Fabricators who weld frames and brackets in batches cannot find enough welders for long, repetitive seams. They need a six-axis arc welding robot arm, complete with wire feeder, torch and floor stand, that serves the tables around it, far out and close to its own foot. It works two shifts a day in spatter, fume and grinding dust at 0 to 45 °C, on a concrete floor. On one side a low frame must run out from the stand, to space the next table and catch spatter.

The controller (200 V three-phase servo outputs, 24 V) and the welding source (350 A, 70 V before the arc strikes) exist already. Welding potential must stay off the arm. If one of the three main axes runs away into its end of travel, the repair must be cheap and possible on site.

It is a middle-priced machine. The maker has a general machine, sheet-metal, welding and paint shop, and buys from foundries, forges, moulders, heat treaters, and drive and electronics suppliers.

| Target | Limit |
|---|---|
| Volume | 450 a year |
| Payload | 8 kg, counting a 2 kg torch; the rest centred up to 70 mm beyond the flange and 50 mm beside it |
| Hard moves | 240 N at the flange |
| Reach, waist axis to wrist centre | at least 1,600 mm |
| Waist travel | at least 300° |
| Speed | main axes 150°/s, wrist axes 330°/s |
| Repeatability | ±0.15 mm |
| Wire | 1.2 mm, at least 18 m/min |
| Arm with feeder and torch | at most 250 kg, on one hook |
| Stand and frame | within 1,000 × 1,700 mm |
| Low frame | at least 1,000 mm out from the waist axis, at most 170 mm high |
| Tool face | ISO 9409-1-40-4-M6 |

**Design reasoning**

**What the arm has to hold**

I set the links first. The shoulder stands 200 mm in front of the waist axis, the upper arm is 640 mm long, and the wrist centre lies 947 mm along a forearm axis that runs 130 mm above the elbow. Stretched out, that reaches 200 + 640 + √(947² + 130²) = 1,796 mm. With the upper arm upright and the elbow at +85°, the wrist centre comes in to 200 + 947 cos 85° + 130 sin 85° = 412 mm.

The worst static case is everything level. With estimated link masses, the shoulder holds (25 × 0.32 + 30 × 0.64 + 10 × 1.34 + 3 × 1.68 + 8 × 1.85) kg m × 9.81 = 590 Nm. The elbow holds about 190 Nm.

At the bend axis the 6 kg beside the torch has a lever of √(251² + 90²) = 267 mm, so 15.7 Nm. The torch and the wrist's own weight add an estimated 8 Nm, 23.7 Nm in all. The 240 N at the flange gives 240 × 0.185 = 44 Nm there for a moment.

**One-sided arm, motors at the joints, torch cable outside**

| Choice | Alternative | Why it loses |
|---|---|---|
| Elbow motor and reducer on the elbow | Both at the shoulder, with a parallelogram | It saves 11.7 kg × 0.64 m × 9.81 = 73 Nm of the shoulder's 720, but its dead centres at ±90° leave much less than the 265° that folds the arm in close and turns it over |
| Upper arm on one side | Two cheeks | The elbow motor ends 155 mm from the mid-plane, so a second cheek would have to pass outside it |
| Torch cable over the forearm, propped by a sprung rod | Cable through the forearm | The cable is 26 mm thick and the roll reducer leaves a 23 mm way, so the reducer would have to grow |
| Twist motor in line in the wrist | Belt and bevel gears | The motor costs only 0.65 kg × 9.81 × 0.08 m = 0.5 Nm at the bend axis, and bevels add play |

**Six drives**

Output is motor torque × ratio × 0.8 (cycloidal) or 0.7 (strain wave), and no more than the reducer bears.

| Axis | Motor, ratio | Rated / peak, Nm | Static need, Nm | Speed |
|---|---|---|---|---|
| Waist | 1 kW, 141 | 360 / 1,080 | 0 | 170°/s |
| Shoulder | 2 kW, 141 | 720 / 1,960 | 590 | 190°/s |
| Elbow | 1 kW, 126 | 320 / 960 | 190 | 190°/s |
| Roll | 200 W, 50 × 52/38 | 30 / 90 | 23.7 | 370°/s |
| Bend | 200 W, 80 | 24 / 51 | 23.7 | 375°/s |
| Twist | 100 W, 50 | 11 / 33 | 5 | 600°/s |

The bend motor could give 36 Nm; its reducer sets the 24. The main axes get cycloidal reducers, whose own bearings carry the links. The wrist gets strain wave units, which are small and nearly free of play. All six motors have brakes and absolute encoders, and a battery board keeps the turn counts while the controller is off.

Each large carrier is held by twelve M8 and three M10. The M8 alone hold about 12 × 28 kN × 58 mm × 0.15 = 2.9 kNm by friction, against 1.96 at peak. On the aluminium arm, 4 mm steel plates keep the heads from sinking in.

**Stops that are meant to be spoiled**

A rigid stop would pass a runaway's energy into a casting, so each main axis ends on something cheap.
- Waist: a 22 mm pin of S355. The stretched arm has about 100 kg m², so ½ × 100 × 2.97² = 440 J bends it.
- Shoulder: two aluminium cups with 2 mm walls. Each has 145 mm² of wall and folds at about 31 kN. The drive's peak is 1,960 / 0.116 = 17 kN, so normal running leaves them whole.
- Elbow: a steel pin with a 13 mm neck.

**Pieces, materials and processes at 450 a year**

| Family | Material | Process | What it asks of the shape |
|---|---|---|---|
| Base, turret | Cast iron | Sand cast, milled | Mass does little harm here; 3 mm of stock on faces |
| Upper arm, elbow housing, forearm tube, fork, wrist body, motor hood, oval covers | A356-T6 | Sand cast, milled | Cores that draw; a reducer's seat and its motor's pilot bored in one set-up |
| Stand and frame | S235 | Sawn or laser cut, welded | Flat plates and stock box section |
| Hubs, flanges, pins, gears | 6061, C45, S355, 42CrMo4 | Turned; gears hobbed | Round shapes with drilled holes |
| Feeder body, feed pinion, pressure levers, torch insulator | Phenolic laminate | Milled or turned; pinion hobbed | Thick sections between live metal and the arm |
| Sleeves, cable collar | Chloroprene | Pressed | Simple core pins |

Die casting would need tools that 450 sets cannot repay. The upper arm is a closed box, 8 mm thick at its thinnest. Its ends have to open for the harness, and there the inner wall grows to as much as 48 mm to carry the twist from the waist drive.

**Keeping 350 A off the arm**

The feeder rides on the elbow, which keeps the torch cable short. It stands on a 12 mm laminate plate. Current enters by a brass clamp at the outlet and runs through the torch cable to the tip. The neck sits in a laminate sleeve with 8 mm walls. One pinion turns two grooved rolls, and sprung levers press the wire with 80 N × 65/17 = 306 N. At 240 rpm and 30/40 teeth the wire runs at 180 × π × 35.4 mm = 20 m/min.

On a bare feeder a hand could meet 70 V. So the levers are laminate, which keeps their springs and bolts dead; the 80 N bend them with under 5 MPa. The guard closes the front, and a folded polycarbonate shield on each lever closes the way down to the rolls, with no gap over 11 mm. The terminal cover runs on over the outlet plug to the torch cable's sleeve, and the gas barb there is nylon. A lifted lever bares its roll, so wire is threaded with the welding source off.

**A harness for 340° of waist**

One harness runs unbroken from the base's sockets to all six joint motors. Round the waist reducer it lies in a loop that rolls on a 60 mm radius; no lead is thicker than 7 mm. Its flex life has yet to be tested. It can be changed in place, through the connector opening and from under the hood. The wrist's leads pass through the roll reducer, and the twist motor's also through the hollow bend pivot.

**Stand, assembly and service**

The stand bridges two box-section rails, which carry on as the low frame with a pan between them. Eight M12 anchors fix it; their pull in the concrete is still to be worked out. Stand first, then base and turret joined by the waist reducer, shoulder drive, cups, hood and upper arm. The elbow is built on a bench with both its drives. Forearm, wrist, feeder and torch follow. Grease goes in with the outlet plugs out. For lifting the arm, the elbow has a thread for one M12 eyebolt, which is rated 340 kg in line.

**Check against the brief**

| Target | Verdict |
|---|---|
| 450 a year, middle price | Processes suit the volume; not costed |
| Payload 8 kg | Not shown at the bend axis, with 23.7 of 24 Nm on estimated masses; the other drives hold it on the same masses; to be tested |
| 240 N at the flange | Held by every drive on paper, with 47 of 51 Nm at the bend axis on an estimated wrist weight and about 870 of 1,960 Nm at the shoulder; castings to be tested |
| Reach | Met, 1,796 mm |
| Waist travel | Met, 340° |
| Speed | Met on paper: slowest main axis 170°/s, slowest wrist axis 370°/s |
| Repeatability | To be tested |
| Wire | Met on paper, 20 m/min |
| Arm on one hook | Mass met by estimate, 205 kg; the lift is to be tested |
| Stand and frame | Met, 892 × 1,476 mm |
| Low frame | Met, 1,110 mm out and 150 mm high |
| Tool face | Met: four M6 and a 6 mm dowel on a 40 mm circle, 50 mm rim, 25 mm bore |
| Potential kept off the arm | Not shown until the welding cable has a guide at the upper arm; the rest is insulated on paper; to be tested |
| Runaway | Not shown: the sums leave out the push of a drive still under power, and the elbow pin has none yet. Both must be worked out, and pins or cups enlarged if they fall short; then to be tested |
| Two shifts, dust, 0 to 45 °C | To be tested |

Weak spots, of which the first two stay open:
- The bend axis has almost no static margin. Unless weighed parts show more, it must get a larger reducer.
- In the last 20° of the elbow's backward travel, the upper arm pushes the slack welding cable aside. Chafing there could make the arm live, so the cable needs a guide that keeps it clear.
- The foundry must heat treat the aluminium castings before machining, and some long milled edges have to be eased by hand.

design.py (build123d, millimetres) builds the pieces and their assembly, and ends with product, the parts list, where each made piece names the folder of its shop programs. Part 1 of 5:

FILE: design.py
import math
from bisect import bisect
from collections import namedtuple
from functools import cache
from itertools import accumulate

from build123d import *


# ---------------------------------------------------------------- axes and links
STAND_H = 500  # floor to the robot's foot
SHOULDER_X, SHOULDER_Z = 200, 430  # J2 from the middle of the foot
ARM_L = 640  # J2 to J3
ELBOW_Z = 130  # J3 to the forearm's axis
FOREARM_L = 947  # J3 to the wrist point
WRIST_Z, WRIST_L = 40, 181  # J6 beside J5, and J5 to the tool flange
POSE = dict(J1=-34, J2=16, J3=2.5, J4=26, J5=85, J6=-53)  # from arm upright, forearm level, wrist straight
LIMITS = dict(J1=(-170, 170), J2=(-90, 155), J3=(-180, 85), J4=(-270, 270), J5=(-100, 130), J6=(-400, 400))
STOCK = 3  # machining stock on castings; those of A356 are heat treated to T6
LEAD_IN, DRESS = 0.5, 0.5  # chamfer on seats and spigots, and on open edges of steel too large to tumble
FIT, PRESS, STRETCH = 0.04, 0.03, 0.6  # play of a spigot in its seat, and interference of metal and of rubber
FINE = 1  # pitch of the fine threads in feeder and torch
BACKLASH = 0.1  # off the teeth of each spur gear, which leaves room for hardening
CASE_CORD, MOTOR_CORD, GLAND_DEPTH, GLAND_W = 2, 1.5, 0.76, 1.4  # O-rings, and their grooves in cords: 24% squeeze
PITCH = {3: 0.5, 4: 0.7, 5: 0.8, 6: 1, 8: 1.25, 10: 1.5, 12: 1.75, 16: 2}
CLEAR = {3: 3.4, 4: 4.5, 5: 5.5, 6: 6.6, 8: 9, 10: 11, 12: 14, 16: 18}
CLINCH = {4: (5.4, 7.9), 5: (6.4, 8.7)}  # shank and body of a self-clinching nut
POINT, JIG_POINT = (math.tan(math.radians(90 - angle / 2)) / 2 for angle in (140, 118))  # length of a drill's point, in diameters

# ---------------------------------------------------------------- pedestal
DECK_Z, DECK_T, DECK_IN, DECK_OUT = 168, 18, 66, 366
LEG_T, SHOE_W, SHOE_T = 20, 100, 15
RAIL_X, RAIL_W, RAIL_WALL, RAIL_END = 215, 50, 4, -1060
RAIL_H = DECK_Z - DECK_T
SOLE_W, SOLE_T, SOLE_BOLT = 400, 18, 162
COLUMN_W, COLUMN_WALL, COLUMN_R, CAP_T = 240, 8, 12, 25
COLUMN_H = STAND_H - CAP_T - DECK_Z - SOLE_T
GUSSET_T, GUSSET_AT, GUSSET_OUT, GUSSET_H = 12, 98, 310, 160
ANCHORS = [(60, 70), (60, 240)]
PAN_T, LUG_Y, LUG_W, LUG_H, LUG_EYE = 3, -760, 75, 95, 36

# ---------------------------------------------------------------- bought drives
Cycloid = namedtuple("Cycloid", "od flange body back front carrier pcd posts spread inner crank")
BIG_GEAR = Cycloid(189, 22, 160, 22, 52, 140, 174, 58, (-27, -9, 9, 27), 34, 44)  # J1 and J2
MID_GEAR = Cycloid(159, 18, 133, 22, 46, 118, 146, 49, (-22, 0, 22), 32, 37)  # J3
MOTOR_GAP, SHAFT_WAY = 50, 88  # reducer's seat to motor's seat, and the cored way between them
GREASE_WAY, GREASE_D, PLUG_M = (34, -60), 5, 8  # radius and angle on a carrier, bore, plug
Servo = namedtuple("Servo", "side flange pilot pcd screw shaft shaft_l key stator brake encoder")
MOTOR_2000 = Servo(120, 12, 110, 135, 8, 19, 40, 6, 92, 28, 32)  # J2
MOTOR_1000 = Servo(100, 12, 95, 115, 8, 19, 40, 6, 92, 28, 35)  # J1 and J3
MOTOR_200 = Servo(60, 6, 50, 70, 4, 8, 16, 3, 44, 18, 18)
MOTOR_100 = Servo(40, 5, 30, 46, 4, 8, 25, 3, 52, 20, 18)  # J6
Wave = namedtuple("Wave", "od flange pcd body below above out_z out_d out_pcd out_n tapped shaft")
ROLL_GEAR = Wave(115, 9, 102, 90, 27.5, 9, 14, 86, 57, 12, 8, 35)  # J4, hollow; it carries torque only
BEND_GEAR = Wave(84, 8, 76, 68, 3, 16, 23, 50, 36, 6, 8, 8)  # J5, flat
ROLL_BORE, ROLL_IN_D, ROLL_IN_PCD, ROLL_IN_Z, ROLL_RING_Z = 29, 42, 35.5, -33.5, -20
ROLL_RACE_D, ROLL_RACE_OD, ROLL_RACE_W = 80, 120, 16  # crossed rollers for 690 N m in use; the loaded forearm tilts them with 144 N m at rest and 420 in motion
CUP_OD, CUP_W, CUP_PCD, CUP_PD, CUP_L, CUP_BOSS, CUP_BOSS_PCD, CUP_HOLE = 60, 6.5, 54, 43, 21.5, 3.5, 19, 10  # J6 component set
RATIO = dict(J1=141, J2=141, J3=126, J4=50, J5=80, J6=50)

# ---------------------------------------------------------------- base and turret
FOOT_W, FOOT_T, FOOT_BOLT = 330, 20, 138
WAIST_D, WAIST_Z, IRON = 320, 180, 10  # drum, seam between base and turret, wall
BOX_X, BOX_Y = -242, 95
PORT_L, PORT_W, PORT_T, PORT_SLOPE, SOCKET_Y = 98, 186, 5, 45, 42
RIM_Z, OUTLET_Z = WAIST_Z - 2, 196  # the base's rim, and the underside of the turret's harness outlet
# The waist's stop pin is made to bend, and is then renewed: it takes the 440 J of a stretched and loaded runaway in 32 degrees, with 15 kN
YIELD_D, YIELD_L, SHANK_D, SHANK_L = 22, 80, 30, 60
STOP_R, STOP_TURN, WAIST_BUFFER_D, WAIST_BUFFER_H, WAIST_DOG_W = 183, 117, 32, 14, 26  # the turret's dog meets its buffer at 170.9 degrees each way
ZERO_D, WRIST_ZERO_D = 6, 4  # two reamed holes at each axis take a setting pin when it stands at zero
WAIST_ZERO, SWITCH_LUG_Z, CAM_LUG_Z = (173, 52), (148, 168), (203, 217)  # radius and angle; the small lugs of base and turret
TURRET_Z, NECK_X = 255, 72
DRUM_D, DRUM_Y0, DRUM_Y1 = 200, -30, 118
HOOD_X0, HOOD_X1, HOOD_Y, HOOD_Z, HOOD_WALL = -205, 70, 74, 418, 5
OUTLET, SLEEVE_D, GROMMET_D = (122, -154), 34, 40  # where the harness leaves the turret
BOARD_X, BOARD_L, BOARD_W, BOARD_T, BOARD_LIFT = -171, 50, 124, 1.6, 8

# ---------------------------------------------------------------- upper arm and elbow
ARM_FACE, ARM_MID, POCKET, SPREADER_T = -135, 94, 17, 4
LOW_BOSS_D, LOW_BOSS_Y, TOP_BOSS_D, TOP_BOSS_Y = 196, -62, 158, -78
PAD_Y = -77.5  # the pads on the arm's inner side are faced with its seats, since hood, elbow and feeder cage pass close by them
ARM_ROWS = [(0, -93, 93, 78, 166), (45, -76, 102, 78, 169), (100, -28, 122, 78, 172), (170, 0, 144, 78, 172), (290, 18, 164, 78, 172), (390, 14, 160, 78, 172),
            (465, -2, 146, 78, 172), (530, -32, 124, 79, 171), (590, -60, 96, 80, 169), (ARM_L, -74, 74, 81, 166)]  # along, front, back, inner and outer face
# Outer wall, inner wall and flanks at each row: the open mouths carry J1's peak with under 50 MPa, which A356-T6 bears for life
ARM_WALLS = [(18, 46, 18), (19, 48, 24), (17, 46, 36), (14, 29, 32), (8, 8, 8), (9, 12, 9), (15, 32, 26), (17, 44, 24), (17, 46, 17), (14, 44, 14)]
MOUTHS = [[(-130, -8), (-152, 126, 45), (-190, 154), (-190, -8)], [(-130, 648), (-150, 481, 45), (-190, 451), (-190, 648)]]
LIPS = [[(-96, 134, 28), (-22, 134, 30), (4, 88), (-80, 70)], [(-114, 473, 28), (-26, 473, 30), (20, 559), (-87, 559)]]  # their edges are cut back, so that they don't chafe the harness
LOW_CLOCK, TOP_CLOCK = 10, 90  # first carrier post
# A dog on the arm ends J2 on one of two aluminium cups, which folds up and is then renewed: it takes a runaway's 490 J in 16 mm or 8 degrees, with 35 kN at most
CRUSH_D, CRUSH_BORE, CRUSH_L, CRUSH_FLOOR, CRUSH_R, CRUSH_Y = 25, 21, 45, 5, 116, -46
DOG_LEAN, DOG_HALF, DOG_IN, DOG_OUT, DOG_Y, OVERRUN = 12, 14, 101.5, 131, -33, 0.5  # it meets a cup so many degrees outside the range
SCOOP = [(50, TURRET_Z + 1), (-40, 220, 150), (-170, 204)]  # the turret's deck falls away beside the hood, which leaves the arm's back room for the rear cup's stroke
STOP_D, STOP_L, STOP_H, BUFFER_D, ELBOW_STOP = 24, 60, 24, 34, (110, 34.5)  # one pin on the elbow ends J3 both ways, at 86.6 and -181.5 degrees
# Under its buffer the pin has a neck that is made to bend in a runaway; it is then pulled by its head and renewed
STOP_NECK_D, STOP_NECK_L, STOP_NECK_R, STOP_HEAD_L, STOP_EDGE_R, STOP_BOSS_R, STOP_BOSS_Y = 13, 17, 3, 10, 1, 22, -29
SHOULDER_ZERO, ELBOW_ZERO = (-33, 109), (-20, -98)  # from J2 and J3
ELBOW_SEAT, ELBOW_Y, BELLY_Y, NOSE_X = -50, 71, 75, 260
BARREL_D, BARREL_Y, CUP_D, CUP_BORE, CUP_Y = 176, 74.5, 164, 146, 100
ROLL_SEAT, BULKHEAD_X, BELLY_X, CASE_X, CASE_FLOOR = 211, 199, 230, 161, 6
ROLL_RACE_X, NOSE_BORE, KEEPER_T, KEEPER_PCD = ROLL_SEAT + ROLL_GEAR.out_z, 134, 4, 127
WHEEL_TEETH, PINION_TEETH, SPUR_W = 52, 38, 8  # module 1
ROLL_MOTOR_Z = ELBOW_Z - (WHEEL_TEETH + PINION_TEETH) / 2
TOP_Z, TOP_SLOPE, REAR_X, REAR_H = 160, 17, -100, 76  # the sloping top, and the rear face along it
INLET = (195, 34)  # where the harness enters the elbow
PEEP, SPARE_PORT = (147, 151), (-78, -22)  # inspection hole; a plugged way for a feeder's lead, from the top face
HOIST_M, HOIST_Y, HOIST_PAD = 12, -12, 32  # the arm is hoisted without its pedestal by one DIN 580 eyebolt, which stands 750 mm over its centre of gravity at J2 = -7 and J3 = 85
LID_T, LID_HOLE, GLAND_AT = 3, 22, (-30, -37)

# ---------------------------------------------------------------- forearm and wrist
ROOT_X, ROOT_D, ROOT_T, ROOT_PCD, HUB_D, HUB_PILOT = 262, 136, 18, 120, 132, 92
TUBE_D0, TUBE_D1, CONE_X, FLARE_L = 102, 92, 400, 50
FORK_X, FORK_H, FORK_Y, GAP_Y, THROAT_X, CHEEK_R, JOINT_T, JOINT_BOLT = -228, 94, 54, 34, -92, 52, 12, 38
TUBE_END = FOREARM_L + FORK_X
OVAL_X, OVAL_H, OVAL_RIM = -160, 22, 3
BELT_L, BELT_W, BELT_Y, PULLEY_TEETH, BELT_PITCH, SLIDE_T = 375, 6, 65, 24, 3, 4
BELT_C = (BELT_L - PULLEY_TEETH * BELT_PITCH) / 2
BEND_SEAT, PIVOT_Y, PIVOT_D, PIVOT_OD, PIVOT_W = 44, -36, 50, 65, 7
PIVOT_SPIGOT, PIVOT_BORE, PIVOT_WAY = 25, 22, 19  # the twist motor's two plugs pass through the pivot's grommet
BODY_Y, BODY_X, PLATE_W, PLATE_T, PLATE_BOLT = 31.5, 102, 76, 12, 31
SNOUT_X, SNOUT_D, SNOUT_PCD = BODY_X + PLATE_T, 74, 67
SPLINE_X, RACE_X, RACE_W, RACE_D, RACE_OD, RING_T, NIP = 126.5, 151, 10, 30, 55, 7, 0.1
FLANGE_D, FLANGE_PCD, FLANGE_BORE, FLANGE_T = 50, 40, 25, 12  # ISO 9409-1-40-4-M6

# ---------------------------------------------------------------- feeder and torch
HAT_X0, HAT_X1, HAT_Y, HAT_Z, HAT_T, HAT_HOLE = -215, 100, 45, 39, 3, 7
BED_Z, WIRE_Y, WIRE_Z = 51, 41, 155
CAGE_X0, CAGE_X1, CAGE_Y, CAGE_H, CAGE_DEPTH, CAGE_T = -262, -12, -72, 154, 73, 2
FEED_X, FEED_HALF, FEED_Y0, FEED_Y1, FEED_Y2, FEED_WALL = -72, 88, 2, 19, 57, 16
ROLL_D, ROLL_DX, ROLL_DZ, ROLL_TEETH, FEED_TEETH = 36, 28, 21, 40, 30
WIRE_D, GROOVE_W, GROOVE_TIP, GROOVE_ANGLE = 1.2, 1.5, 0.5, 40  # the wire wedges in the V with its middle 0.3 under the roll's rim
ROLL_Z = WIRE_Z + 0.3 - ROLL_D / 2
FEED_CLOCK, ROLL_CLOCK = 90, -1.5  # where the teeth stand, so that they mesh
LEVER_DX, LEVER_Z, LEVER_T, LEVER_OPEN = 11, 190, 15.8, 87.5  # on a shoulder of 16
TENSION_DX, TENSION_Z, TENSION_L, TENSION_OPEN, SEAT_Z, SEAT_LIFT = 76, 172, 55, 49.6, 195, 3.5  # the bolts fold out of the levers' forks and keep their setting
HOLDER_T, SENSOR_Y, SENSOR_L, CLAMP_T, TORCH_Y, GRIP_D = 12, 88, 32, 20, 155, 32
NECK_D, NECK_WALL, NECK_X0, NECK_X1, NECK_R, NECK_BEND, NECK_TAIL = 16, 3.5, -30, 280, 60, 25, 32
NECK_THREAD, NECK_TAPPED, JACKET_D = (10, FINE), 12, 20
ROD_D, ROD_X0, ROD_X1, ROD_Z, ROD_R, ROD_BEND, ROD_L = 8, 168, 250, 11, 40, 13, 330

BASE = Pos(0, 0, STAND_H)
TURRET = BASE * Rot(0, 0, POSE["J1"])
ARM = TURRET * Pos(SHOULDER_X, 0, SHOULDER_Z) * Rot(0, POSE["J2"], 0)
ELBOW = ARM * Pos(0, 0, ARM_L) * Rot(0, POSE["J3"], 0)
FOREARM = ELBOW * Pos(0, 0, ELBOW_Z) * Rot(POSE["J4"], 0, 0)
FORK = FOREARM * Pos(FOREARM_L, 0, 0)
WRIST = FORK * Rot(0, POSE["J5"], 0)
TOOL = WRIST * Pos(WRIST_L, 0, WRIST_Z) * Rot(POSE["J6"], 0, 0)
PORT = Pos(-207, 0, 97) * Rot(0, -PORT_SLOPE, 0)  # connector face, on the base
TOP = Pos(0, 0, TOP_Z) * Rot(0, -TOP_SLOPE, 0)  # top face, on the elbow
FEEDER = ELBOW * TOP
HERE = Pos(0, 0, 0)

# ---------------------------------------------------------------- features
X, Y, Z = Vector(1, 0, 0), Vector(0, 1, 0), Vector(0, 0, 1)
AXES = {"x": (Plane.YZ, X), "y": (Plane.XZ, Y), "z": (Plane.XY, Z)}
ADD, CUT, KEEP = Mode.ADD, Mode.SUBTRACT, Mode.INTERSECT


def spot(frame, *p):
    return (frame * Pos(Vector(*p))).position


def way(frame, v):
    return spot(frame, v) - frame.position


def polar(r, angle):
    return r * math.cos(math.radians(angle)), r * math.sin(math.radians(angle))


def facing(p, up, turn=0):
    """A frame at p whose z is up."""
    return Plane(Vector(p), x_dir=X if abs(up.X) < 1e-6 else Y, z_dir=up).location * Rot(0, 0, turn)


def ring(frame, pcd, count, start=0, z=0):
    return [spot(frame, *polar(pcd / 2, start + 360 * k / count), z) for k in range(count)]


def four(a, b):
    return [(a, b), (-a, b), (-a, -b), (a, -b)]


def rect(u0, u1, v0, v1, r=0):
    return [(u0, v0, r), (u1, v0, r), (u1, v1, r), (u0, v1, r)]


def square(w, r=0, u=0, v=0):
    return rect(u - w / 2, u + w / 2, v - w / 2, v + w / 2, r)


def outline(corners):
    """A sketch through corners (u, v) or (u, v, radius)."""
    points, turns, edges = [Vector(c[0], c[1]) for c in corners], [], []
    for k, (p, c) in enumerate(zip(points, corners)):
        if len(c) < 3 or not c[2]:
            turns.append((p, None, p))
            continue
        a, b = (points[k - 1] - p).normalized(), (points[(k + 1) % len(points)] - p).normalized()
        half = math.acos(a.dot(b)) / 2
        turns.append((p + a * (c[2] / math.tan(half)), p + (a + b).normalized() * (c[2] / math.sin(half) - c[2]), p + b * (c[2] / math.tan(half))))
    for (a, middle, b), (after, _, _) in zip(turns, turns[1:] + turns[:1]):
        if middle is not None:
            edges.append(Edge.make_three_point_arc(a, middle, b))
        if (after - b).length > 1e-6:
            edges.append(Edge.make_line(b, after))
    return Face(Wire(edges))


def sketch(axis, corners, level, at=HERE):
    """The outline square to an axis; its corners are (y, z), (x, z) or (x, y)."""
    plane, along = AXES[axis]
    return outline(corners).moved(at * Pos(along * level) * plane.location)


def prism(axis, corners, a, b, mode=ADD, at=HERE):
    extrude(sketch(axis, corners, a, at), b - a, dir=way(at, AXES[axis][1]), mode=mode)


def barrel(axis, d, a, b, centres=((0, 0),), mode=ADD, at=HERE):
    plane, along = AXES[axis]
    discs = [Face(Wire.make_circle(d / 2)).moved(at * Pos(along * a) * plane.location * Pos(*c)) for c in centres]
    extrude(discs, b - a, dir=way(at, along), mode=mode)


def spun(profile, at=HERE, mode=ADD, arc=360):
    """Revolves (radius, z) corners about the frame's z."""
    revolve(sketch("y", profile, 0, at), Axis(at.position, way(at, Z)), arc, mode=mode)


# What is machined: kind, the side that the tool comes from, mouths (or an outline), diameter, depth, and the opening that is there before.
# A "back" face looks away from the tool, and its last size is the disc cutter's; a "spigot" is left standing in a field as wide as its last size.
# A "spot" is a flat seat under a screw's head; the last size of a "hole" is its point, if that isn't the usual one.
Cut = namedtuple("Cut", "kind up at d depth core", defaults=(0,))


def faced(up, region):
    return Cut("face", up, region.moved(Pos(up * STOCK)), 0, STOCK)


def dowel_seats(up, first, second, d=5, depth=7, slot_l=7):
    """A reamed hole locates on one dowel, and an H7 slot that points at it clocks on the other, so both always go in."""
    slot = sketch("z", rect(-slot_l / 2, slot_l / 2, -d / 2, d / 2, d / 2), 0, Plane(second, x_dir=second - first, z_dir=up).location)
    return [Cut("ream", up, [first], d, depth), Cut("pocket", up, slot, 0, depth)]


def machine(cuts):
    """Takes the faces, pockets, seats and holes off the piece that is being built."""
    for c in cuts:
        r, low = c.d / 2, -c.depth
        if c.kind in ("face", "pocket"):
            extrude(c.at, c.depth, dir=-c.up, mode=CUT)
            continue
        if c.kind == "tap":
            core, end = c.d - PITCH[c.d], low - 2 * PITCH[c.d]
            side = [(r, 0), (r, low), (core / 2, low), (core / 2, end), (0, end - POINT * core)]
        elif c.kind == "ream":
            side = [(r, 0), (r, low), (r - 0.03, low), (r - 0.03, low - 1), (0, low - 1 - POINT * (c.d - 0.2))]
        elif c.kind == "seat":
            side = [(r + LEAD_IN, 0), (r, -LEAD_IN), (r, low), (0, low)]
        elif c.kind == "sink":
            side = [(r + c.depth, 0), (r, low), (0, low)]
        elif c.kind == "spigot":
            side = [(r - LEAD_IN, 0), (c.core / 2, 0), (c.core / 2, low), (r, low), (r, -LEAD_IN)]
        else:
            side = [(r, 0), (r, low), (0, low - (c.core or POINT) * c.d * (c.kind == "hole"))]
        tool = Solid.revolve(sketch("y", side if c.kind == "spigot" else [(0, 0), *side], 0), 360, Axis.Z)
        add([tool.moved(facing(p, c.up)) for p in c.at], mode=CUT)


def finished(skin, room, cuts):
    with BuildPart() as casting:
        add(skin)
        add(room, mode=CUT)
        machine(cuts)
    return casting.part


def teeth(count):
    """An involute wheel of module 1, 20 degrees, with a tooth on x."""
    base, root, tip = count / 2 * math.cos(math.radians(20)), count / 2 - 1.25, count / 2 + 1
    involute = lambda r: math.tan(a := math.acos(min(base / r, 1))) - a
    half = lambda r: math.degrees((math.pi / 2 - BACKLASH) / count + involute(count / 2) - involute(r))
    edges, radii = [], (root, count / 2, tip)
    for k in range(count):
        a = 360 * k / count
        rise, fall = [polar(r, a - half(r)) for r in radii], [polar(r, a + half(r)) for r in radii[::-1]]
        edges += [Edge.make_three_point_arc(*rise), Edge.make_line(rise[-1], fall[0]), Edge.make_three_point_arc(*fall), Edge.make_line(fall[-1], polar(root, a + 360 / count - half(root)))]
    return Face(Wire(edges))


def section(x, y0, y1, z0, z1, mid, powers, slope):
    """A full oval across x, widest at mid, whose halves lean in by the draft."""
    y, half, edges = (y0 + y1) / 2, (y1 - y0) / 2, []
    for high, power in zip((z1 - mid, z0 - mid), powers):
        lean, turns = slope * abs(high), [k * math.pi / 400 for k in range(401)]
        rise = [abs(math.sin(t)) ** (2 / power) if 0 < k < 400 else 0 for k, t in enumerate(turns)]
        fine = [Vector(x, y + (half - lean * r) * math.copysign(abs(math.cos(t)) ** (2 / power), math.cos(t)), mid + high * r) for t, r in zip(turns, rise)]
        run = [0, *accumulate((b - a).length for a, b in zip(fine, fine[1:]))]
        spots = [(bisect(run, s := run[-1] * k / 12) - 1, s) for k in range(1, 12)]
        points = [fine[0], *(fine[i] + (fine[i + 1] - fine[i]) * ((s - run[i]) / (run[i + 1] - run[i])) for i, s in spots), fine[-1]]
        ways = [Vector(0, -lean, side * high).normalized() * (run[-1] / 12) for side in (1, -1)]
        edges.append(Edge.make_spline(points, ways, parameters=list(range(13)), scale=False))
    return Wire(edges)


def even(rows, count=24):
    """Rows at even steps, on curves that pass through the given ones without overshoot."""
    steps = [b[0] - a[0] for a, b in zip(rows, rows[1:])]
    rates = [[(v - u) / h for u, v in zip(a, b)] for a, b, h in zip(rows, rows[1:], steps)]
    slopes = [rates[0], *([2 * p * q / (p + q) if p * q > 0 else 0 for p, q in zip(a, b)] for a, b in zip(rates, rates[1:])), rates[-1]]
    for i in range(count):
        s, k = i * sum(steps) / (count - 1), 0
        while k < len(steps) - 1 and s > steps[k]:
            s, k = s - steps[k], k + 1
        t, h = s / steps[k], steps[k]
        yield [(1 + 2 * t) * (1 - t) ** 2 * a + t * (1 - t) ** 2 * h * p + t * t * (3 - 2 * t) * b + t * t * (t - 1) * h * q for a, b, p, q in zip(rows[k], rows[k + 1], slopes[k], slopes[k + 1])]


# ---------------------------------------------------------------- seats of the drives, each in its link's frame
WAIST_SEAT = facing((0, 0, WAIST_Z), Z)
SHOULDER_SEAT = facing((SHOULDER_X, DRUM_Y0, SHOULDER_Z), Y)
LOW_CARRIER = facing((0, DRUM_Y0, 0), Y, -LOW_CLOCK)
ELBOW_GEAR = facing((0, ELBOW_SEAT, 0), Y)
TOP_CARRIER = facing((0, ELBOW_SEAT, ARM_L), Y, -TOP_CLOCK)
ROLL_UNIT, ROLL_HOUSING = facing((ROLL_SEAT, 0, ELBOW_Z), X), facing((ROLL_SEAT, 0, ELBOW_Z), X, 15)
ROLL_MOTOR = facing((CASE_X, 0, ROLL_MOTOR_Z), X)
BEND_UNIT = facing((0, BEND_SEAT + BEND_GEAR.flange, 0), -Y)
BEND_MOTOR = facing((-BELT_C, FORK_Y, 0), Y)
ALONG = facing((0, 0, 0), X)
TWIST = facing((0, 0, WRIST_Z), X)
TWIST_MOTOR = facing((BODY_X, 0, WRIST_Z), X, 90)


def post_screws(g, frame, z):
    return [spot(frame, *polar(g.posts, a + s), z) for a in (0, 120, 240) for s in g.spread]


def vents(m, frame):
    """The grease's outlet beside a motor; it goes in through the carrier, at the reducer's other end."""
    return ring(frame, m.side + 14, 1, 270, MOTOR_GAP)


def motor_seat(g, m, frame, screw, cored=SHAFT_WAY, thread=16):
    """Both sides of the wall that carries a cycloidal reducer and its motor; the motor's pilot is bored right through, in one set-up with the reducer's seat."""
    up, at, gland, wall = way(frame, Z), lambda z: [spot(frame, 0, 0, z)], GLAND_DEPTH * MOTOR_CORD, MOTOR_GAP - g.back - 3
    return [Cut("seat", -up, at(0), g.body, g.back + 1, g.body - 2 * STOCK), Cut("tap", -up, ring(frame, g.pcd, 12, 15), screw, 2 * screw + 2),
            Cut("seat", -up, at(g.back + 3), m.pilot, wall + STOCK + 1, cored),
            Cut("recess", up, at(MOTOR_GAP), m.pilot + 2 * GLAND_W * MOTOR_CORD, gland, SHAFT_WAY), Cut("tap", up, ring(frame, m.pcd, 4, 45, MOTOR_GAP), m.screw, thread),
            Cut("hole", up, vents(m, frame), GREASE_D, wall + 1), Cut("tap", up, vents(m, frame), PLUG_M, 11)]


def drive_room(g, frame, bore, end):
    """The core through such a wall, from its print on the reducer's side to the one on the motor's."""
    r = g.body / 2 - STOCK
    spun([(0, -90), (r, -90), (r, g.back + 3, 1.5), (SHAFT_WAY / 2, g.back + 3), (SHAFT_WAY / 2, MOTOR_GAP + STOCK), (bore / 2, MOTOR_GAP + STOCK, 3), (bore / 2, end), (0, end)], frame)


def clip_eye(d):
    """The middle of the cable in a P-clip, from the foot of its screw."""
    return Vector(-d / 2 - 8, 0, d / 2 + 2)


# ---------------------------------------------------------------- base
CARRIER_Z = WAIST_Z - BIG_GEAR.front
GRIP = DRUM_Y0 - BIG_GEAR.front - ARM_FACE - POCKET + SPREADER_T  # under the heads of the large carriers' screws
PORT_SCREWS = four(PORT_L / 2 - 8, PORT_W / 2 - 8)
EARTH_SCREW, UNION_M = (0, PORT_W / 2 - 9), 12  # earth lead and gas inlet
FLOOR_Z, POST_R, POST_BORE, BASE_WALL = 28, 89, 148, 14  # the floor carries the whole tilting moment from the middle post to the foot
LOOP_R, LOOP_D = 126, 30  # the harness loop in its sleeve
BASE_CLIP = Rot(0, 0, 195) * Pos(POST_R + 9, 0, 58) * Rot(0, 60, 0) * Rot(0, 0, 180)  # its screw looks out through the connector port
WAIST_STOP, STOP_LUG_R = Vector(*polar(STOP_R, STOP_TURN), OUTLET_Z - 2 - YIELD_L), 36
PIN_LOCK = Cut("tap", Y, [WAIST_STOP + Vector(0, STOP_LUG_R, -0.6 * SHANK_L)], 5, STOP_LUG_R - SHANK_D / 2 + 2)  # at the depth where the pin doesn't bear
# Fresh grease goes in at the foot's edge, and up a rib in the post to the underside of the reducer
WAIST_CLOCK, DUCT_M, DUCT_R, DUCT_Z = 120, 10, 80, 18
DUCT_TURN = WAIST_CLOCK + GREASE_WAY[1]
DUCT_TOP, DUCT_KNEE = Vector(*polar(GREASE_WAY[0], DUCT_TURN), CARRIER_Z), Vector(*polar(DUCT_R, DUCT_TURN), DUCT_Z)
DUCT_MOUTH, DUCT_UP = Vector(DUCT_KNEE.X, FOOT_W / 2, DUCT_Z), (DUCT_TOP - DUCT_KNEE).normalized()
DUCT_D, DUCT_SPOT_D, DUCT_SUNK = 11, 16, 4  # its slanted drill starts on a spot face
DUCT_START = DUCT_TOP - DUCT_UP * DUCT_SUNK


@cache
def base_skin():
    r, lug = WAIST_D / 2, STOP_LUG_R
    with BuildPart() as base:
        prism("y", [(-100, 10), (BOX_X, 10), (BOX_X, 50), (-140, 152), (-100, 152)], -BOX_Y, BOX_Y)  # connector box
        fillet(base.edges(), 4)
        prism("z", rect(-PORT_L / 2, PORT_L / 2, -PORT_W / 2, PORT_W / 2, 6), -14, STOCK, at=PORT)
        prism("z", square(FOOT_W, 16), -STOCK, FOOT_T)
        spun([(0, 0), (r + 4, 0), (r + 4, FOOT_T + 1), (r, FOOT_T + 6, 10), (r, RIM_Z + STOCK), (0, RIM_Z + STOCK)])
        prism("z", [(-lug - 2, -60), (lug + 2, -60), (lug, lug, lug - 4), (-lug, lug, lug - 4)], FOOT_T / 2, WAIST_STOP.Z, at=Pos(WAIST_STOP.X, WAIST_STOP.Y))  # stop lug
        prism("y", square(24, 5, DUCT_MOUTH.X, DUCT_Z), r - 15, FOOT_W / 2)  # boss of the grease inlet
        for turn in (205, WAIST_ZERO[1]):  # lugs for the user's limit switch and for the zero pin
            prism("z", [(r - 8, -25), (r + 29, -13, 10), (r + 29, 13, 10), (r - 8, 25)], *SWITCH_LUG_Z, at=Rot(0, 0, turn))
    return base.part


@cache
def base_room():
    r, bore, roof = WAIST_D / 2 - BASE_WALL, POST_BORE / 2, CARRIER_Z - GRIP - STOCK
    with BuildPart() as room:
        spun([(0, CARRIER_Z + 6), (POST_R, CARRIER_Z + 6), (POST_R, FLOOR_Z, 6), (r, FLOOR_Z, 6), (r, WAIST_Z + 40), (0, WAIST_Z + 40)])  # the harness loop's room
        prism("y", [(-110, FLOOR_Z + 2), (BOX_X + IRON, FLOOR_Z + 2, 4), (BOX_X + IRON, 46, 4), (-140, 138), (-110, 138)], 18 - BOX_Y, BOX_Y - 18)
        prism("z", rect(-39, 39, -72, 72, 8), -25, 70, at=PORT)
        prism("z", rect(-38, 20, -12, 12), -30, 0, CUT, BASE_CLIP)
        spun([(0, -80), (bore, -80), (bore, -8), (135, -8), (135, 6, 4), (bore, 6, 4), (bore, roof, 3), (0, roof)])
        prism("y", [(38, roof + 1), (bore - 2, 8), (bore + 6, 8), (bore + 6, roof + 1)], -11, 11, CUT, Rot(0, 0, DUCT_TURN))  # the grease duct's rib
    return room.part


BASE_DRILLED = [Cut("tap", way(BASE_CLIP, Z), [BASE_CLIP.position], 5, 12), PIN_LOCK, Cut("hole", DUCT_UP, [DUCT_START], DUCT_D, round((DUCT_START - DUCT_KNEE).length) + 2, JIG_POINT),
                Cut("hole", Y, [DUCT_MOUTH], DUCT_M - PITCH[DUCT_M], DUCT_MOUTH.Y - DUCT_KNEE.Y), Cut("tap", Y, [DUCT_MOUTH], DUCT_M, 14)]
BASE_TOOLING = Cut("hole", -Z, ring(HERE, 230, 4, 45, 6), 6.6, FLOOR_Z - 5)  # the casting is screwed down by these for milling
BASE_CUTS = [
    faced(-Z, sketch("z", square(FOOT_W + 2), 0)),
    Cut("hole", -Z, [Vector(*p, 0) for p in four(FOOT_BOLT, FOOT_BOLT)], CLEAR[16], FOOT_T + 1),
    Cut("spot", -Z, post_screws(BIG_GEAR, HERE, CARRIER_Z - GRIP - STOCK), 15, STOCK), Cut("spot", -Z, ring(HERE, 2 * BIG_GEAR.inner, 3, 0, CARRIER_Z - GRIP - STOCK), 18, STOCK),
    Cut("hole", -Z, post_screws(BIG_GEAR, HERE, CARRIER_Z - GRIP), CLEAR[8], GRIP + 1),
    Cut("hole", -Z, ring(HERE, 2 * BIG_GEAR.inner, 3, 0, CARRIER_Z - GRIP), CLEAR[10], GRIP + 1),
    faced(Z, sketch("z", square(WAIST_D + 2), RIM_Z)),
    Cut("recess", Z, [Z * (CARRIER_Z + 6)], 2 * POST_R + 4, STOCK),
    Cut("seat", Z, [Z * (CARRIER_Z + 3)], BIG_GEAR.carrier, 3), Cut("spot", DUCT_UP, [DUCT_TOP + DUCT_UP * DUCT_SUNK], DUCT_SPOT_D, 2 * DUCT_SUNK),
    Cut("seat", Z, [WAIST_STOP], SHANK_D, SHANK_L), Cut("ream", Z, [Vector(*polar(*WAIST_ZERO), SWITCH_LUG_Z[1])], ZERO_D, 12),
    Cut("pocket", way(PORT, Z), sketch("z", rect(-PORT_L / 2 - 4, PORT_L / 2 + 4, -PORT_W / 2 - 4, PORT_W / 2 + 4, 11), STOCK, PORT), 0, STOCK),
    Cut("tap", way(PORT, Z), [spot(PORT, *p, 0) for p in PORT_SCREWS], 5, 10), Cut("tap", way(PORT, Z), [spot(PORT, *EARTH_SCREW, 0)], 6, 11)]


def make_base():
    return finished(base_skin(), base_room(), [BASE_TOOLING, *BASE_CUTS, *BASE_DRILLED])


SOCKET_HOLES = four(41.5, 16)  # of a size 10 B housing
SOCKET_SCREWS = [(x, y + side * SOCKET_Y) for side in (-1, 1) for x, y in SOCKET_HOLES]


def make_connector_plate():
    with BuildPart() as plate:
        prism("z", rect(-PORT_L / 2, PORT_L / 2, -PORT_W / 2, PORT_W / 2, 6), 0, PORT_T)
        for y in (-SOCKET_Y, SOCKET_Y):  # cut-out of a size 10 B housing
            prism("z", rect(-30, 30, y - 17.5, y + 17.5, 2), 0, PORT_T, CUT)
        barrel("z", CLEAR[5], 0, PORT_T, PORT_SCREWS, CUT)
        barrel("z", 4, 0, PORT_T, SOCKET_SCREWS, CUT)
        barrel("z", CLEAR[6], 0, PORT_T, [EARTH_SCREW], CUT)
        barrel("z", UNION_M + 0.5, 0, PORT_T, mode=CUT)
    return plate.part


# ---------------------------------------------------------------- turret
HOOD_LUGS = [*(Pos(x, HOOD_Y + 9) * Rot(0, 0, 90) for x in (-115, 40)), Pos(HOOD_X1 + 9, 9 - HOOD_Y), Pos(HOOD_X0 - 9, -30) * Rot(0, 0, 180)]  # clear of the arm when it lies back
HOOD_SCREWS, HOOD_LUG = [(at.position.X, at.position.Y) for at in HOOD_LUGS], rect(-28, 8, -8, 8, 7)
HOOD_SEAT, HOOD_SEAT_STOCK = TURRET_Z + 6, 2  # the lugs are faced under the screws' heads
BOARD_SCREWS, BOARD_PLUG, BOARD_CELL = four(BOARD_L / 2 - 5, BOARD_W / 2 - 5), (13, 42), (0, 7)
RISER_X, TURRET_FLOOR = -121, 202  # where the harness climbs from the base into the turret
# Two piers carry the neck's rear wall and its rib down through the hollow to the boss over the waist reducer, and the harness runs outside them
PIERS, PIER_FILLET = [rect(40, NECK_X + IRON, -42, 42, 6), rect(-50, -8, 82, 100, 8)], 3
NECK_CORNER = 24  # inside the neck's rear corner on the arm's side, which carries most
WINDOW_END, WINDOW_END_D = (85, 398), 24  # the round end of the window for the shoulder motor's leads
TURRET_CLIP = Rot(0, 0, 148) * Pos(109, 0, TURRET_FLOOR) * Rot(0, 0, 180)  # its screw is reached with the hood off
DOG_FLANKS = [Rot(0, side * DOG_HALF - DOG_LEAN, 0) * Pos(0, CRUSH_Y, CRUSH_R) * Rot(0, side * 90, 0) for side in (-1, 1)]  # on the arm: rear and front
CRUSH_SEATS = [Pos(SHOULDER_X, 0, SHOULDER_Z) * Rot(0, end + math.copysign(OVERRUN, end), 0) * flank * Pos(0, 0, CRUSH_L) * Rot(180, 0, 0) for end, flank in zip(LIMITS["J2"], DOG_FLANKS)]


@cache
def turret_skin():
    r, backing = WAIST_D / 2, [(-15, 0), (15, 0), (15, -50)]
    ledge = [(p.X, p.Z) for seat, side in zip(CRUSH_SEATS, (1, -1)) for p in (spot(seat, side * x, 0, z) for x, z in backing[::side])]
    with BuildPart() as turret:
        spun([(0, 240), (r - 0.5, 240), (r - 0.5, 304, 45), (230, 356), (230, 520), (0, 520)])  # neck
        prism("y", [(NECK_X, 250), (290, 250), (290, SHOULDER_Z), (140, 504), (NECK_X, 424, 50)], DRUM_Y0 + 4, 106, KEEP)
        prism("y", [(NECK_X + 5, 250), (NECK_X + 5, 410), (45, 400, 20), (-48, 250)], 93, 105)  # rib
        barrel("z", WAIST_D, WAIST_Z - STOCK, TURRET_Z)
        prism("z", rect(HOOD_X0 - 1, -100, -HOOD_Y - 1, HOOD_Y + 1, 7), TURRET_Z - 18, TURRET_Z)  # shelf under the hood
        prism("z", HOOD_LUG, TURRET_Z - 18, TURRET_Z, at=HOOD_LUGS[-1])
        for y in (-HOOD_Y, HOOD_Y - IRON):  # its gussets
            prism("y", [(HOOD_X0 + 10, TURRET_Z - 17), (-135, TURRET_Z - 17), (-135, OUTLET_Z + 4)], y, y + IRON)
        prism("z", [(30, -100), (36, -170, 20), (118, -194, 25), (168, -160, 25), (148, -45)], OUTLET_Z, TURRET_Z)  # harness outlet
        prism("y", [*SCOOP, (SCOOP[-1][0], TURRET_Z + 1)], -200, -HOOD_Y - 1, CUT)
        prism("z", rect(r - 8, STOP_R + 15, -WAIST_DOG_W / 2, WAIST_DOG_W / 2, 3), WAIST_Z + 1, OUTLET_Z, at=Rot(0, 0, STOP_TURN + 180))  # the waist's dog
        spun([(0, -STOCK), (DRUM_D / 2, -STOCK), (DRUM_D / 2, DRUM_Y1 - DRUM_Y0, 4), (0, DRUM_Y1 - DRUM_Y0)], SHOULDER_SEAT)
        prism("y", rect(152, 186, 505, 550, 4), DRUM_Y0 + 4, DRUM_Y0 + 30)  # lug for the shoulder's zero pin
        prism("y", ledge, CRUSH_Y - 13, 0)  # ledge for the shoulder's two cups, and its web to the drum
        prism("y", [*ledge, (SHOULDER_X, SHOULDER_Z)], DRUM_Y0 + 4, 0)
        for turn in (WAIST_ZERO[1], WAIST_ZERO[1] + 180):  # lugs for the waist's zero pin and for the user's cam
            prism("z", [(r - 6, -20), (r + 24, -12, 6), (r + 24, 12, 6), (r - 6, 20)], *CAM_LUG_Z, at=Rot(0, 0, turn))
    return turret.part


def turret_hollow(r, roof):
    with BuildPart() as hollow:
        spun([(0, WAIST_Z + MOTOR_GAP + STOCK), (70, WAIST_Z + MOTOR_GAP + STOCK), (76, 216, 4), (98, 216, 4), (98, TURRET_FLOOR, 4), (r, TURRET_FLOOR, 4), (r, roof), (0, roof)])
        for pier in PIERS:
            prism("z", pier, WAIST_Z, TURRET_Z, CUT)
            fillet(hollow.edges(Select.NEW), PIER_FILLET)
    return hollow.part


@cache
def turret_room():
    r, roof = WAIST_D / 2 - IRON, TURRET_Z - 12
    with BuildPart() as room:
        barrel("z", 2 * r, roof - 10, 400)
        prism("z", [(NECK_X + IRON, DRUM_Y0 + 14, NECK_CORNER), (200, DRUM_Y0 + 14), (200, 96), (NECK_X + IRON, 96, 5)], 200, 400, KEEP)
        barrel("x", WINDOW_END_D, NECK_X + 2 * IRON, SHOULDER_X, [WINDOW_END])
        barrel("y", DRUM_D, -40, 36, [(SHOULDER_X, SHOULDER_Z)], CUT)
        add(turret_hollow(r, roof))
        prism("z", [(42, -100), (46, -162, 10), (116, -183, 15), (157, -155, 15), (136, -50), (100, -50)], 205, roof)
        prism("y", [(-r - 5, WAIST_Z), (-10, WAIST_Z), (-10, 221), (48, roof + 1), (-r - 5, roof + 1)], -200, IRON - HOOD_Y, CUT)  # the wall under the scoop
        prism("z", [(RISER_X - 20, -64, 24), (64, -64, 12), (64, 64, 12), (RISER_X - 20, 64, 24)], WAIST_Z + MOTOR_GAP + STOCK, 600)  # for the motor, and for a hand at the harness
        prism("z", rect(RISER_X - 22, RISER_X + 22, -58, 50, 20), 100, 210)
        drive_room(BIG_GEAR, WAIST_SEAT, 100, 60)
        drive_room(BIG_GEAR, SHOULDER_SEAT, DRUM_D - 2 * IRON, 240)
    return room.part


TURRET_TOOLING = Cut("hole", Z, [Vector(x, y, TURRET_Z) for x, y in ((-171, -35), (-171, 35), (-94, -58), (-110, 57))], 6.6, TURRET_Z - WAIST_Z + 1)  # for milling, under the hood
HOOD_TAPS = Cut("tap", Z, [Vector(*p, TURRET_Z) for p in HOOD_SCREWS], 5, 20)
CRUSH_TAPS = [Cut("tap", way(seat, Z), [seat.position], 6, 14) for seat in CRUSH_SEATS]
TURRET_DRILLED = [HOOD_TAPS, *CRUSH_TAPS, Cut("tap", Z, [TURRET_CLIP.position], 5, 12)]
TURRET_CUTS = [
    faced(-Z, sketch("z", square(WAIST_D + 4, 120), WAIST_Z)), Cut("ream", -Z, [Vector(*polar(*WAIST_ZERO), CAM_LUG_Z[0])], ZERO_D, 15),
    Cut("ream", -Y, [Vector(SHOULDER_X + SHOULDER_ZERO[0], DRUM_Y0 + 4, SHOULDER_Z + SHOULDER_ZERO[1])], ZERO_D, 27),
    Cut("pocket", Z, sketch("z", rect(-54, 54, -63, 63, 12), WAIST_Z + MOTOR_GAP + STOCK), 0, STOCK),
    *motor_seat(BIG_GEAR, MOTOR_1000, WAIST_SEAT, 8),
    Cut("seat", Z, [Vector(*OUTLET, TURRET_Z)], GROMMET_D, 13),
    Cut("tap", Z, [Vector(BOARD_X + x, y, TURRET_Z) for x, y in BOARD_SCREWS], 3, 8),
    Cut("recess", -Y, [spot(SHOULDER_SEAT, 0, 0, -STOCK)], DRUM_D + 4, STOCK, BIG_GEAR.body - 8),
    Cut("recess", Y, [spot(SHOULDER_SEAT, 0, 0, MOTOR_GAP + STOCK)], 164, STOCK, SHAFT_WAY),
    *motor_seat(BIG_GEAR, MOTOR_2000, SHOULDER_SEAT, 8)]


def make_turret():
    return finished(turret_skin(), turret_room(), [*TURRET_CUTS, TURRET_TOOLING, *TURRET_DRILLED])


def hood_shell(inset, low):
    lean = inset + (low - TURRET_Z) * math.tan(math.radians(1))
    with BuildPart() as shell:
        extrude(sketch("z", rect(HOOD_X0 + lean, HOOD_X1 - lean, lean - HOOD_Y, HOOD_Y - lean, 12 - inset), low), HOOD_Z - inset - low, taper=1)
        fillet(shell.edges().group_by(Axis.Z)[-1], 3)
    return shell.part


@cache
def hood_skin():
    with BuildPart() as hood:
        add(hood_shell(0, TURRET_Z - STOCK))
        for at in HOOD_LUGS:
            prism("z", HOOD_LUG, TURRET_Z - STOCK, HOOD_SEAT + HOOD_SEAT_STOCK, at=at)
    return hood.part


HOOD_CUTS = [faced(-Z, sketch("z", rect(HOOD_X0 - 18, HOOD_X1 + 18, -HOOD_Y - 2, HOOD_Y + 18), TURRET_Z)), Cut("hole", -Z, [Vector(*p, TURRET_Z) for p in HOOD_SCREWS], CLEAR[5], 7),
             Cut("back", -Z, [spot(at, 12.5, 0, HOOD_SEAT) for at in HOOD_LUGS], 36, 4, 36)]
LABEL, LABEL_SCREWS = Pos(-135, -HOOD_Y, TURRET_Z) * Rot(89, 0, 0) * Pos(0, 112, 0), four(43, 24)
LABEL_HOLES = Cut("hole", way(LABEL, Z), [spot(LABEL, *p, 0) for p in LABEL_SCREWS], 1.8, HOOD_WALL + 1)


def hood_room():
    return hood_shell(HOOD_WALL, TURRET_Z - 10)


def make_motor_hood():
    return finished(hood_skin(), hood_room(), [*HOOD_CUTS, LABEL_HOLES])


def make_rating_plate():
    return plate(rect(-47, 47, -28, 28, 3), 1, 2.5, LABEL_SCREWS)


# ---------------------------------------------------------------- upper arm
def arm_loft(rows):
    lying = Plane((0, 0, 0), x_dir=Z, z_dir=-Y).location
    return Solid.make_loft([section(*row, (3, 5), math.tan(math.radians(2))).moved(lying) for row in even(rows)])


@cache
def arm_shell():
    return arm_loft([(*row, ARM_MID) for row in ARM_ROWS])


@cache
def arm_bosses():
    with BuildPart() as bosses:
        for d, inner, z in ((LOW_BOSS_D, LOW_BOSS_Y, 0), (TOP_BOSS_D, TOP_BOSS_Y, ARM_L)):
            spun([(0, ARM_FACE), (d / 2 - 1.5, ARM_FACE, 8), (d / 2, -ARM_MID), (d / 2 - 1, inner + STOCK), (0, inner + STOCK)], facing((0, 0, z), Y, 90 if z == 0 else -90))
    return bosses.part

@cache
def arm_hollows():
    """What is cast into the bosses, so that they aren't solid blocks."""
    g = BIG_GEAR
    with BuildPart() as hollows:
        for gear, frame in ((g, LOW_CARRIER), (MID_GEAR, TOP_CARRIER)):
            spun([(0, 5 - gear.front), (gear.body / 2 - 3, 5 - gear.front, 4), (gear.body / 2 - 1, 0), (0, 0)], frame)
        for a in (0, 120, 240):
            spun([(0, -g.front - 30), (18, -g.front - 30, 6), (20, 6 - g.front), (0, 6 - g.front)], LOW_CARRIER * Pos(*polar(43, a + 60)))
            extrude(sketch("z", screw_pocket(g, STOCK), ARM_FACE - DRUM_Y0, LOW_CARRIER * Rot(0, 0, a)), POCKET - 2, taper=3)
    return hollows.part


@cache
def arm_mouths():
    with BuildPart() as mouths:
        for corners in MOUTHS:
            prism("x", corners, -200, 120)
        for corners in LIPS:
            prism("y", corners, -180, -130)
    return mouths.part


STRAPS = [(-58, 180), (-84, 425)]  # the welding cable's saddles
STRAP_Y, WELDING_D = -174, 24
ARM_BOSS = Vector(-86, PAD_Y, 212)  # for the user's fittings
DOG_PADS, DOG_HOLES = [(-44, 162), (-38, 498)], (-24, -12, 12, 24)  # where the user screws on dogs that narrow the ranges
ARM_PADS = [((-138, -48, 270, 380, 6), -84), *[((x - 32, x + 32, z - 10, z + 10, 5), -ARM_MID) for x, z in DOG_PADS]]  # outline and foot; the first takes a label


def pad_outline(size, grown, y):
    x0, x1, z0, z1, r = size
    return sketch("y", rect(x0 - grown, x1 + grown, z0 - grown, z1 + grown, r + grown), y)


def arm_dog(y, near, haunch=0):
    """A section of the dog from a radius outward; its flanks point at J2, and it has draft."""
    g = (CRUSH_Y - y) * math.tan(math.radians(1.5))
    corner = lambda r, side, more, radius: (*polar(r, 90 + DOG_LEAN + side * (DOG_HALF + math.degrees((g + more) / r))), radius)
    return sketch("y", [corner(near - g, -1, haunch, 2), corner(DOG_OUT + g, -1, 0, 2), corner(DOG_OUT + g, 1, 0, 2), corner(near - g, 1, haunch, 2), corner(near - g, 0, 0, 60)], y)


@cache
def arm_pads():
    with BuildPart() as pads:
        for size, foot in ARM_PADS:
            loft([pad_outline(size, 0, PAD_Y + STOCK), pad_outline(size, 3, foot)])
        loft([arm_dog(DOG_Y, DOG_IN), arm_dog(LOW_BOSS_Y + 3, DOG_IN), arm_dog(LOW_BOSS_Y, DOG_IN - 2, 3)], ruled=True)
        loft([arm_dog(LOW_BOSS_Y, DOG_IN - 16, 8), arm_dog(-ARM_MID, DOG_IN - 16, 20)])  # its root spreads into the boss
        for x, z in STRAPS:
            spun([(0, 0), (11, 0), (14, 9), (0, 9)], facing((x, STRAP_Y, z), Y))
        spun([(0, -STOCK), (9, -STOCK), (13, 6), (0, 6)], facing(ARM_BOSS, -Y))
    return pads.part


def screw_pocket(g, inset=0):
    wide = g.posts * math.sin(math.radians(g.spread[-1])) + 19 - 1.7 * inset
    side = [(g.inner - 11 + inset, 10 - inset / 2, 7), (g.posts - 1 - inset / 3, wide, 10 - inset)]
    return [*((x, -y, r) for x, y, r in side), (g.posts + 14 - inset, 0, 45), *side[::-1]]


def spreader(g):
    """A steel plate under the screw heads in a pocket, which would sink into aluminium."""
    with BuildPart() as flat:
        extrude(offset(outline(screw_pocket(g)), -0.5, mode=Mode.PRIVATE), SPREADER_T, dir=Z)
        barrel("z", CLEAR[8], 0, SPREADER_T, [polar(g.posts, s) for s in g.spread], CUT)
        barrel("z", CLEAR[10], 0, SPREADER_T, [(g.inner, 0)], CUT)
    return flat.part


def make_shoulder_screw_plate():
    return spreader(BIG_GEAR)


def make_elbow_screw_plate():
    return spreader(MID_GEAR)


def carrier_seat(g, frame, boss_d, inner):
    """The pilot for a reducer's carrier, and the three pockets that sink its screws."""
    y = frame.position.Y
    at, face = lambda v: [spot(frame, 0, 0, v)], ARM_FACE - y
    grip = -g.front - face - POCKET
    return [Cut("recess", Y, at(inner - y + STOCK), boss_d + 2, STOCK), Cut("recess", Y, at(inner - y), g.body + 4, inner - y + g.front - 3), Cut("seat", Y, at(3 - g.front), g.carrier, 3),
            *[Cut("pocket", -Y, sketch("z", screw_pocket(g), face - 5, frame * Rot(0, 0, a)), 0, POCKET + 5) for a in (0, 120, 240)],
            Cut("hole", -Y, post_screws(g, frame, face + POCKET), CLEAR[8], grip + 1), Cut("hole", -Y, ring(frame, 2 * g.inner, 3, 0, face + POCKET), CLEAR[10], grip + 1),
            Cut("hole", -Y, [grease_way(frame)], GREASE_D, grip + POCKET + 1), Cut("tap", -Y, [grease_way(frame)], PLUG_M, 11)]


def grease_way(frame):
    return spot(frame, *polar(*GREASE_WAY), ARM_FACE - frame.position.Y)


ARM_CUTS = [
    *carrier_seat(BIG_GEAR, LOW_CARRIER, LOW_BOSS_D, LOW_BOSS_Y), *carrier_seat(MID_GEAR, TOP_CARRIER, TOP_BOSS_D, TOP_BOSS_Y),
    Cut("pocket", Y, sketch("y", rect(16, 60, 100, 124, 6), -77), 0, 24), Cut("pocket", Y, sketch("y", rect(24, 70, 512, 552, 6), -77), 0, 25),  # notches; the elbow's buffer meets the upper one
    *[Cut("pocket", Y, pad_outline(size, 3, PAD_Y + STOCK), 0, STOCK) for size, _ in ARM_PADS], Cut("recess", Y, [ARM_BOSS + Y * STOCK], 26, STOCK),  # the pads' faces
    Cut("ream", Y, [Vector(SHOULDER_ZERO[0], DOG_Y, SHOULDER_ZERO[1]), Vector(ELBOW_ZERO[0], -78, ARM_L + ELBOW_ZERO[1])], ZERO_D, 14),
    Cut("tap", Y, [Vector(x + dx, PAD_Y, z) for x, z in DOG_PADS for dx in DOG_HOLES] + [ARM_BOSS], 6, 12),
    Cut("tap", -Y, [Vector(x, STRAP_Y, z) for x, z in STRAPS], 5, 19)]
ARM_TOOLING = Cut("hole", Y, [Vector(x, -76, z) for x, z in ((-78, 98), (-70, 120), (-42, 525), (-90, 512))], 6.6, 56)  # for milling
TIES, TIE_R, TIE_Y = [Vector(-85, -109, z) for z in (256, 392)], 18, -77.9  # the harness is tied to the inner wall
TIE_HOLES = Cut("hole", Y, [Vector(p.X + s * TIE_R, -76, p.Z) for p in TIES for s in (-1, 1)], 6.6, 20)
ARM_DRAINS = Cut("hole", Y, [Vector(x, -76, z) for x, z in ((-102, 186), (-142, 300), (-104, 477))], 10, 44)


@cache
def arm_room():
    return arm_loft([(x + (x == ARM_L) * wall - (x == 0) * wall, a + 1.2 * flank, b - 1.1 * flank, c + floor, d - wall, c + floor + 12)
                     for (x, a, b, c, d), (wall, floor, flank) in zip(ARM_ROWS, ARM_WALLS)])


def make_upper_arm():
    with BuildPart() as arm:
        add(arm_shell())
        add(arm_pads())
        add(arm_room(), mode=CUT)
        add(arm_mouths(), mode=CUT)
        add(arm_bosses())
        add(arm_hollows(), mode=CUT)
        machine([ARM_TOOLING, TIE_HOLES, ARM_DRAINS, *ARM_CUTS])
    return arm.part


# ---------------------------------------------------------------- elbow housing
WEB_Z, WEB_BORE, CLAMP_Z = 42, 44, 28
CLAMP_HOLES = ring(ELBOW_GEAR, MOTOR_1000.pcd, 4, 45, CLAMP_Z)  # the motor's screw holes go through: they hold the casting while the web is bored away, and are then plugged
RIBS, ROLL_ZERO_X = (70, 170), NOSE_X - 5  # on the motor's side
MOTOR_CUP, COLLAR_PCD = facing((0, BELLY_Y - STOCK, 0), Y), (CUP_D + CUP_BORE) / 2
HAT_SCREWS = [(x, y) for x in (-62, 15, 88) for y in (-61, 61)]
LID_SCREWS = [(150, -61), (150, 61)]
BLOCK_SCREWS = [(183, WIRE_Y - 13), (183, WIRE_Y + 13)]
REAR_SCREWS = [(y, GLAND_AT[1] + z) for y, z in four(60, 22)]
CASE_SCREWS, ROLL_SCREWS = ([ring(ROLL_HOUSING, ROLL_GEAR.pcd, 12)[k] for k in holes] for holes in ((1, 2, 3, 4, 7, 10), (0, 5, 6, 8, 9, 11)))
KEEPER_X, KEEPER_SCREWS = ROLL_RACE_X + ROLL_RACE_W, ring(HERE, KEEPER_PCD, 16, 11.25)
KEEPER = facing((KEEPER_X, 0, ELBOW_Z), X)
HOIST, SPARE = Vector(-BARREL_D / 2 - 2, HOIST_Y, 0), TOP * facing((SPARE_PORT[0], BELLY_Y - 1, SPARE_PORT[1]), Y)
HOIST_TAP = Cut("tap", -X, [HOIST], HOIST_M, 2 * HOIST_M)


@cache
def elbow_skin():
    flat = lambda x, z: (spot(TOP, x, 0, z).X, spot(TOP, x, 0, z).Z)
    crest = flat(200, STOCK)
    with BuildPart() as elbow:
        prism("y", [(-20, -60), (24, -84), (BELLY_X, 4, 36), (BELLY_X, 104, 25), (-20, 104)], -BELLY_Y, BELLY_Y)  # belly
        fillet([e for f in elbow.faces().filter_by(Axis.Y) for e in f.edges()], 12)
        prism("y", [flat(REAR_X - STOCK, STOCK), crest, (crest[0], 56), (0, 0), (-86, 10), flat(REAR_X - STOCK, -REAR_H)], -ELBOW_Y, ELBOW_Y)
        loft([sketch("x", rect(-ELBOW_Y, ELBOW_Y, 56, crest[1] - STOCK, 4), crest[0]), sketch("x", square(2 * ELBOW_Y, 58, 0, ELBOW_Z), NOSE_X + STOCK)])  # nose
        for x0, x1 in ((-96, -22), (112, 190)):  # pads for the user's fittings
            prism("y", rect(x0, x1, -34, STOCK, 2), -BELLY_Y + 1, BELLY_Y - 1, at=TOP)
        spun([(0, -BARREL_Y), (BARREL_D / 2, -BARREL_Y, 2), (BARREL_D / 2, BARREL_Y), (0, BARREL_Y)], facing((0, 0, 0), Y))
        for x in RIBS:
            prism("y", rect(x - 6, x + 6, 108, 158, 5), 65, BELLY_Y)
        prism("y", rect(ELBOW_ZERO[0] - 9, ELBOW_ZERO[0] + 9, ELBOW_ZERO[1] - 8, -70, 7), -72, -58)  # lug for the zero pin
        prism("x", square(HOIST_PAD, 4, HOIST_Y), HOIST.X, HOIST.X + 6)  # seat of the eyebolt
    return elbow.part


@cache
def elbow_room():
    flat = lambda x, z, r: (spot(TOP, x, 0, z).X, spot(TOP, x, 0, z).Z, r)
    seat, flange, mouth = (d / 2 - STOCK for d in (ROLL_GEAR.body, ROLL_GEAR.od, NOSE_BORE))
    with BuildPart() as room:
        prism("y", [flat(REAR_X + 10, -15, 15), flat(198, -15, 15), (BELLY_X - 14, 197, 15), (BELLY_X - 14, 9, 24), (10, -77, 15), (-64, 30, 15)], 8 - ELBOW_Y, ELBOW_Y - 8)
        fillet([e for f in room.faces().filter_by(Axis.Y) for e in f.edges()], 14)
        spun([(0, -80), (BARREL_D / 2 - 2, -80), (BARREL_D / 2 - 2, -34), (CUP_D / 2, -30), (CUP_D / 2, 80), (0, 80)], facing((0, 0, 0), Y, 135), CUT)
        prism("x", [(-70, 66, 56), (70, 66, 56), (70, 220), (-70, 220)], BULKHEAD_X - STOCK, BELLY_X, CUT)  # bulkhead
        (x, z), r = ELBOW_STOP, STOP_BOSS_R
        prism("y", rect(0, x + r, z - r, z + r, r), -ELBOW_Y, STOP_BOSS_Y, CUT)  # boss of the stop pin, which runs into the drum
        prism("z", rect(-45, 168, -51, 51, 6), -30, 120, at=TOP)  # window under the lid
        prism("x", square(34, 6, *GLAND_AT), REAR_X - 60, REAR_X + 25, at=TOP)
        spun([(0, -20), (seat, -20), (seat, STOCK), (flange, STOCK), (flange, KEEPER_X + STOCK - ROLL_SEAT), (mouth, KEEPER_X + STOCK - ROLL_SEAT), (mouth, 150), (0, 150)], ROLL_UNIT)
        drive_room(MID_GEAR, ELBOW_GEAR, CUP_BORE, 200)
        spun(rect(WEB_BORE / 2, SHAFT_WAY / 2 + 1, WEB_Z - 7, WEB_Z), ELBOW_GEAR, CUT)  # the web by which it is screwed down for the first set-up
        spun(rect(SHAFT_WAY / 2 - 1, MID_GEAR.body / 2 - STOCK, MID_GEAR.back - 2, CLAMP_Z), ELBOW_GEAR)  # room for the screws' heads in the second
        barrel("z", 14.6, -90, CLAMP_Z - 1, [polar(MOTOR_1000.pcd / 2, a) for a in (45, 135, 225, 315)], at=ELBOW_GEAR)
        prism("x", rect(16, 58, -30, 30, 8), 55, 100)  # way for the elbow motor's leads
    return room.part


WEB_HOLES = Cut("hole", Y, ring(ELBOW_GEAR, 70, 6, 0, WEB_Z), 6.6, 8)
ELBOW_FLATS = [faced(way(TOP, Z), sketch("z", rect(REAR_X - 5, 206, -BELLY_Y, BELLY_Y), 0, TOP)), Cut("pocket", Y, sketch("y", rect(REAR_X - 20, REAR_X, -REAR_H - 3, 20, 10), BELLY_Y, TOP), 0, 2 * BELLY_Y)]
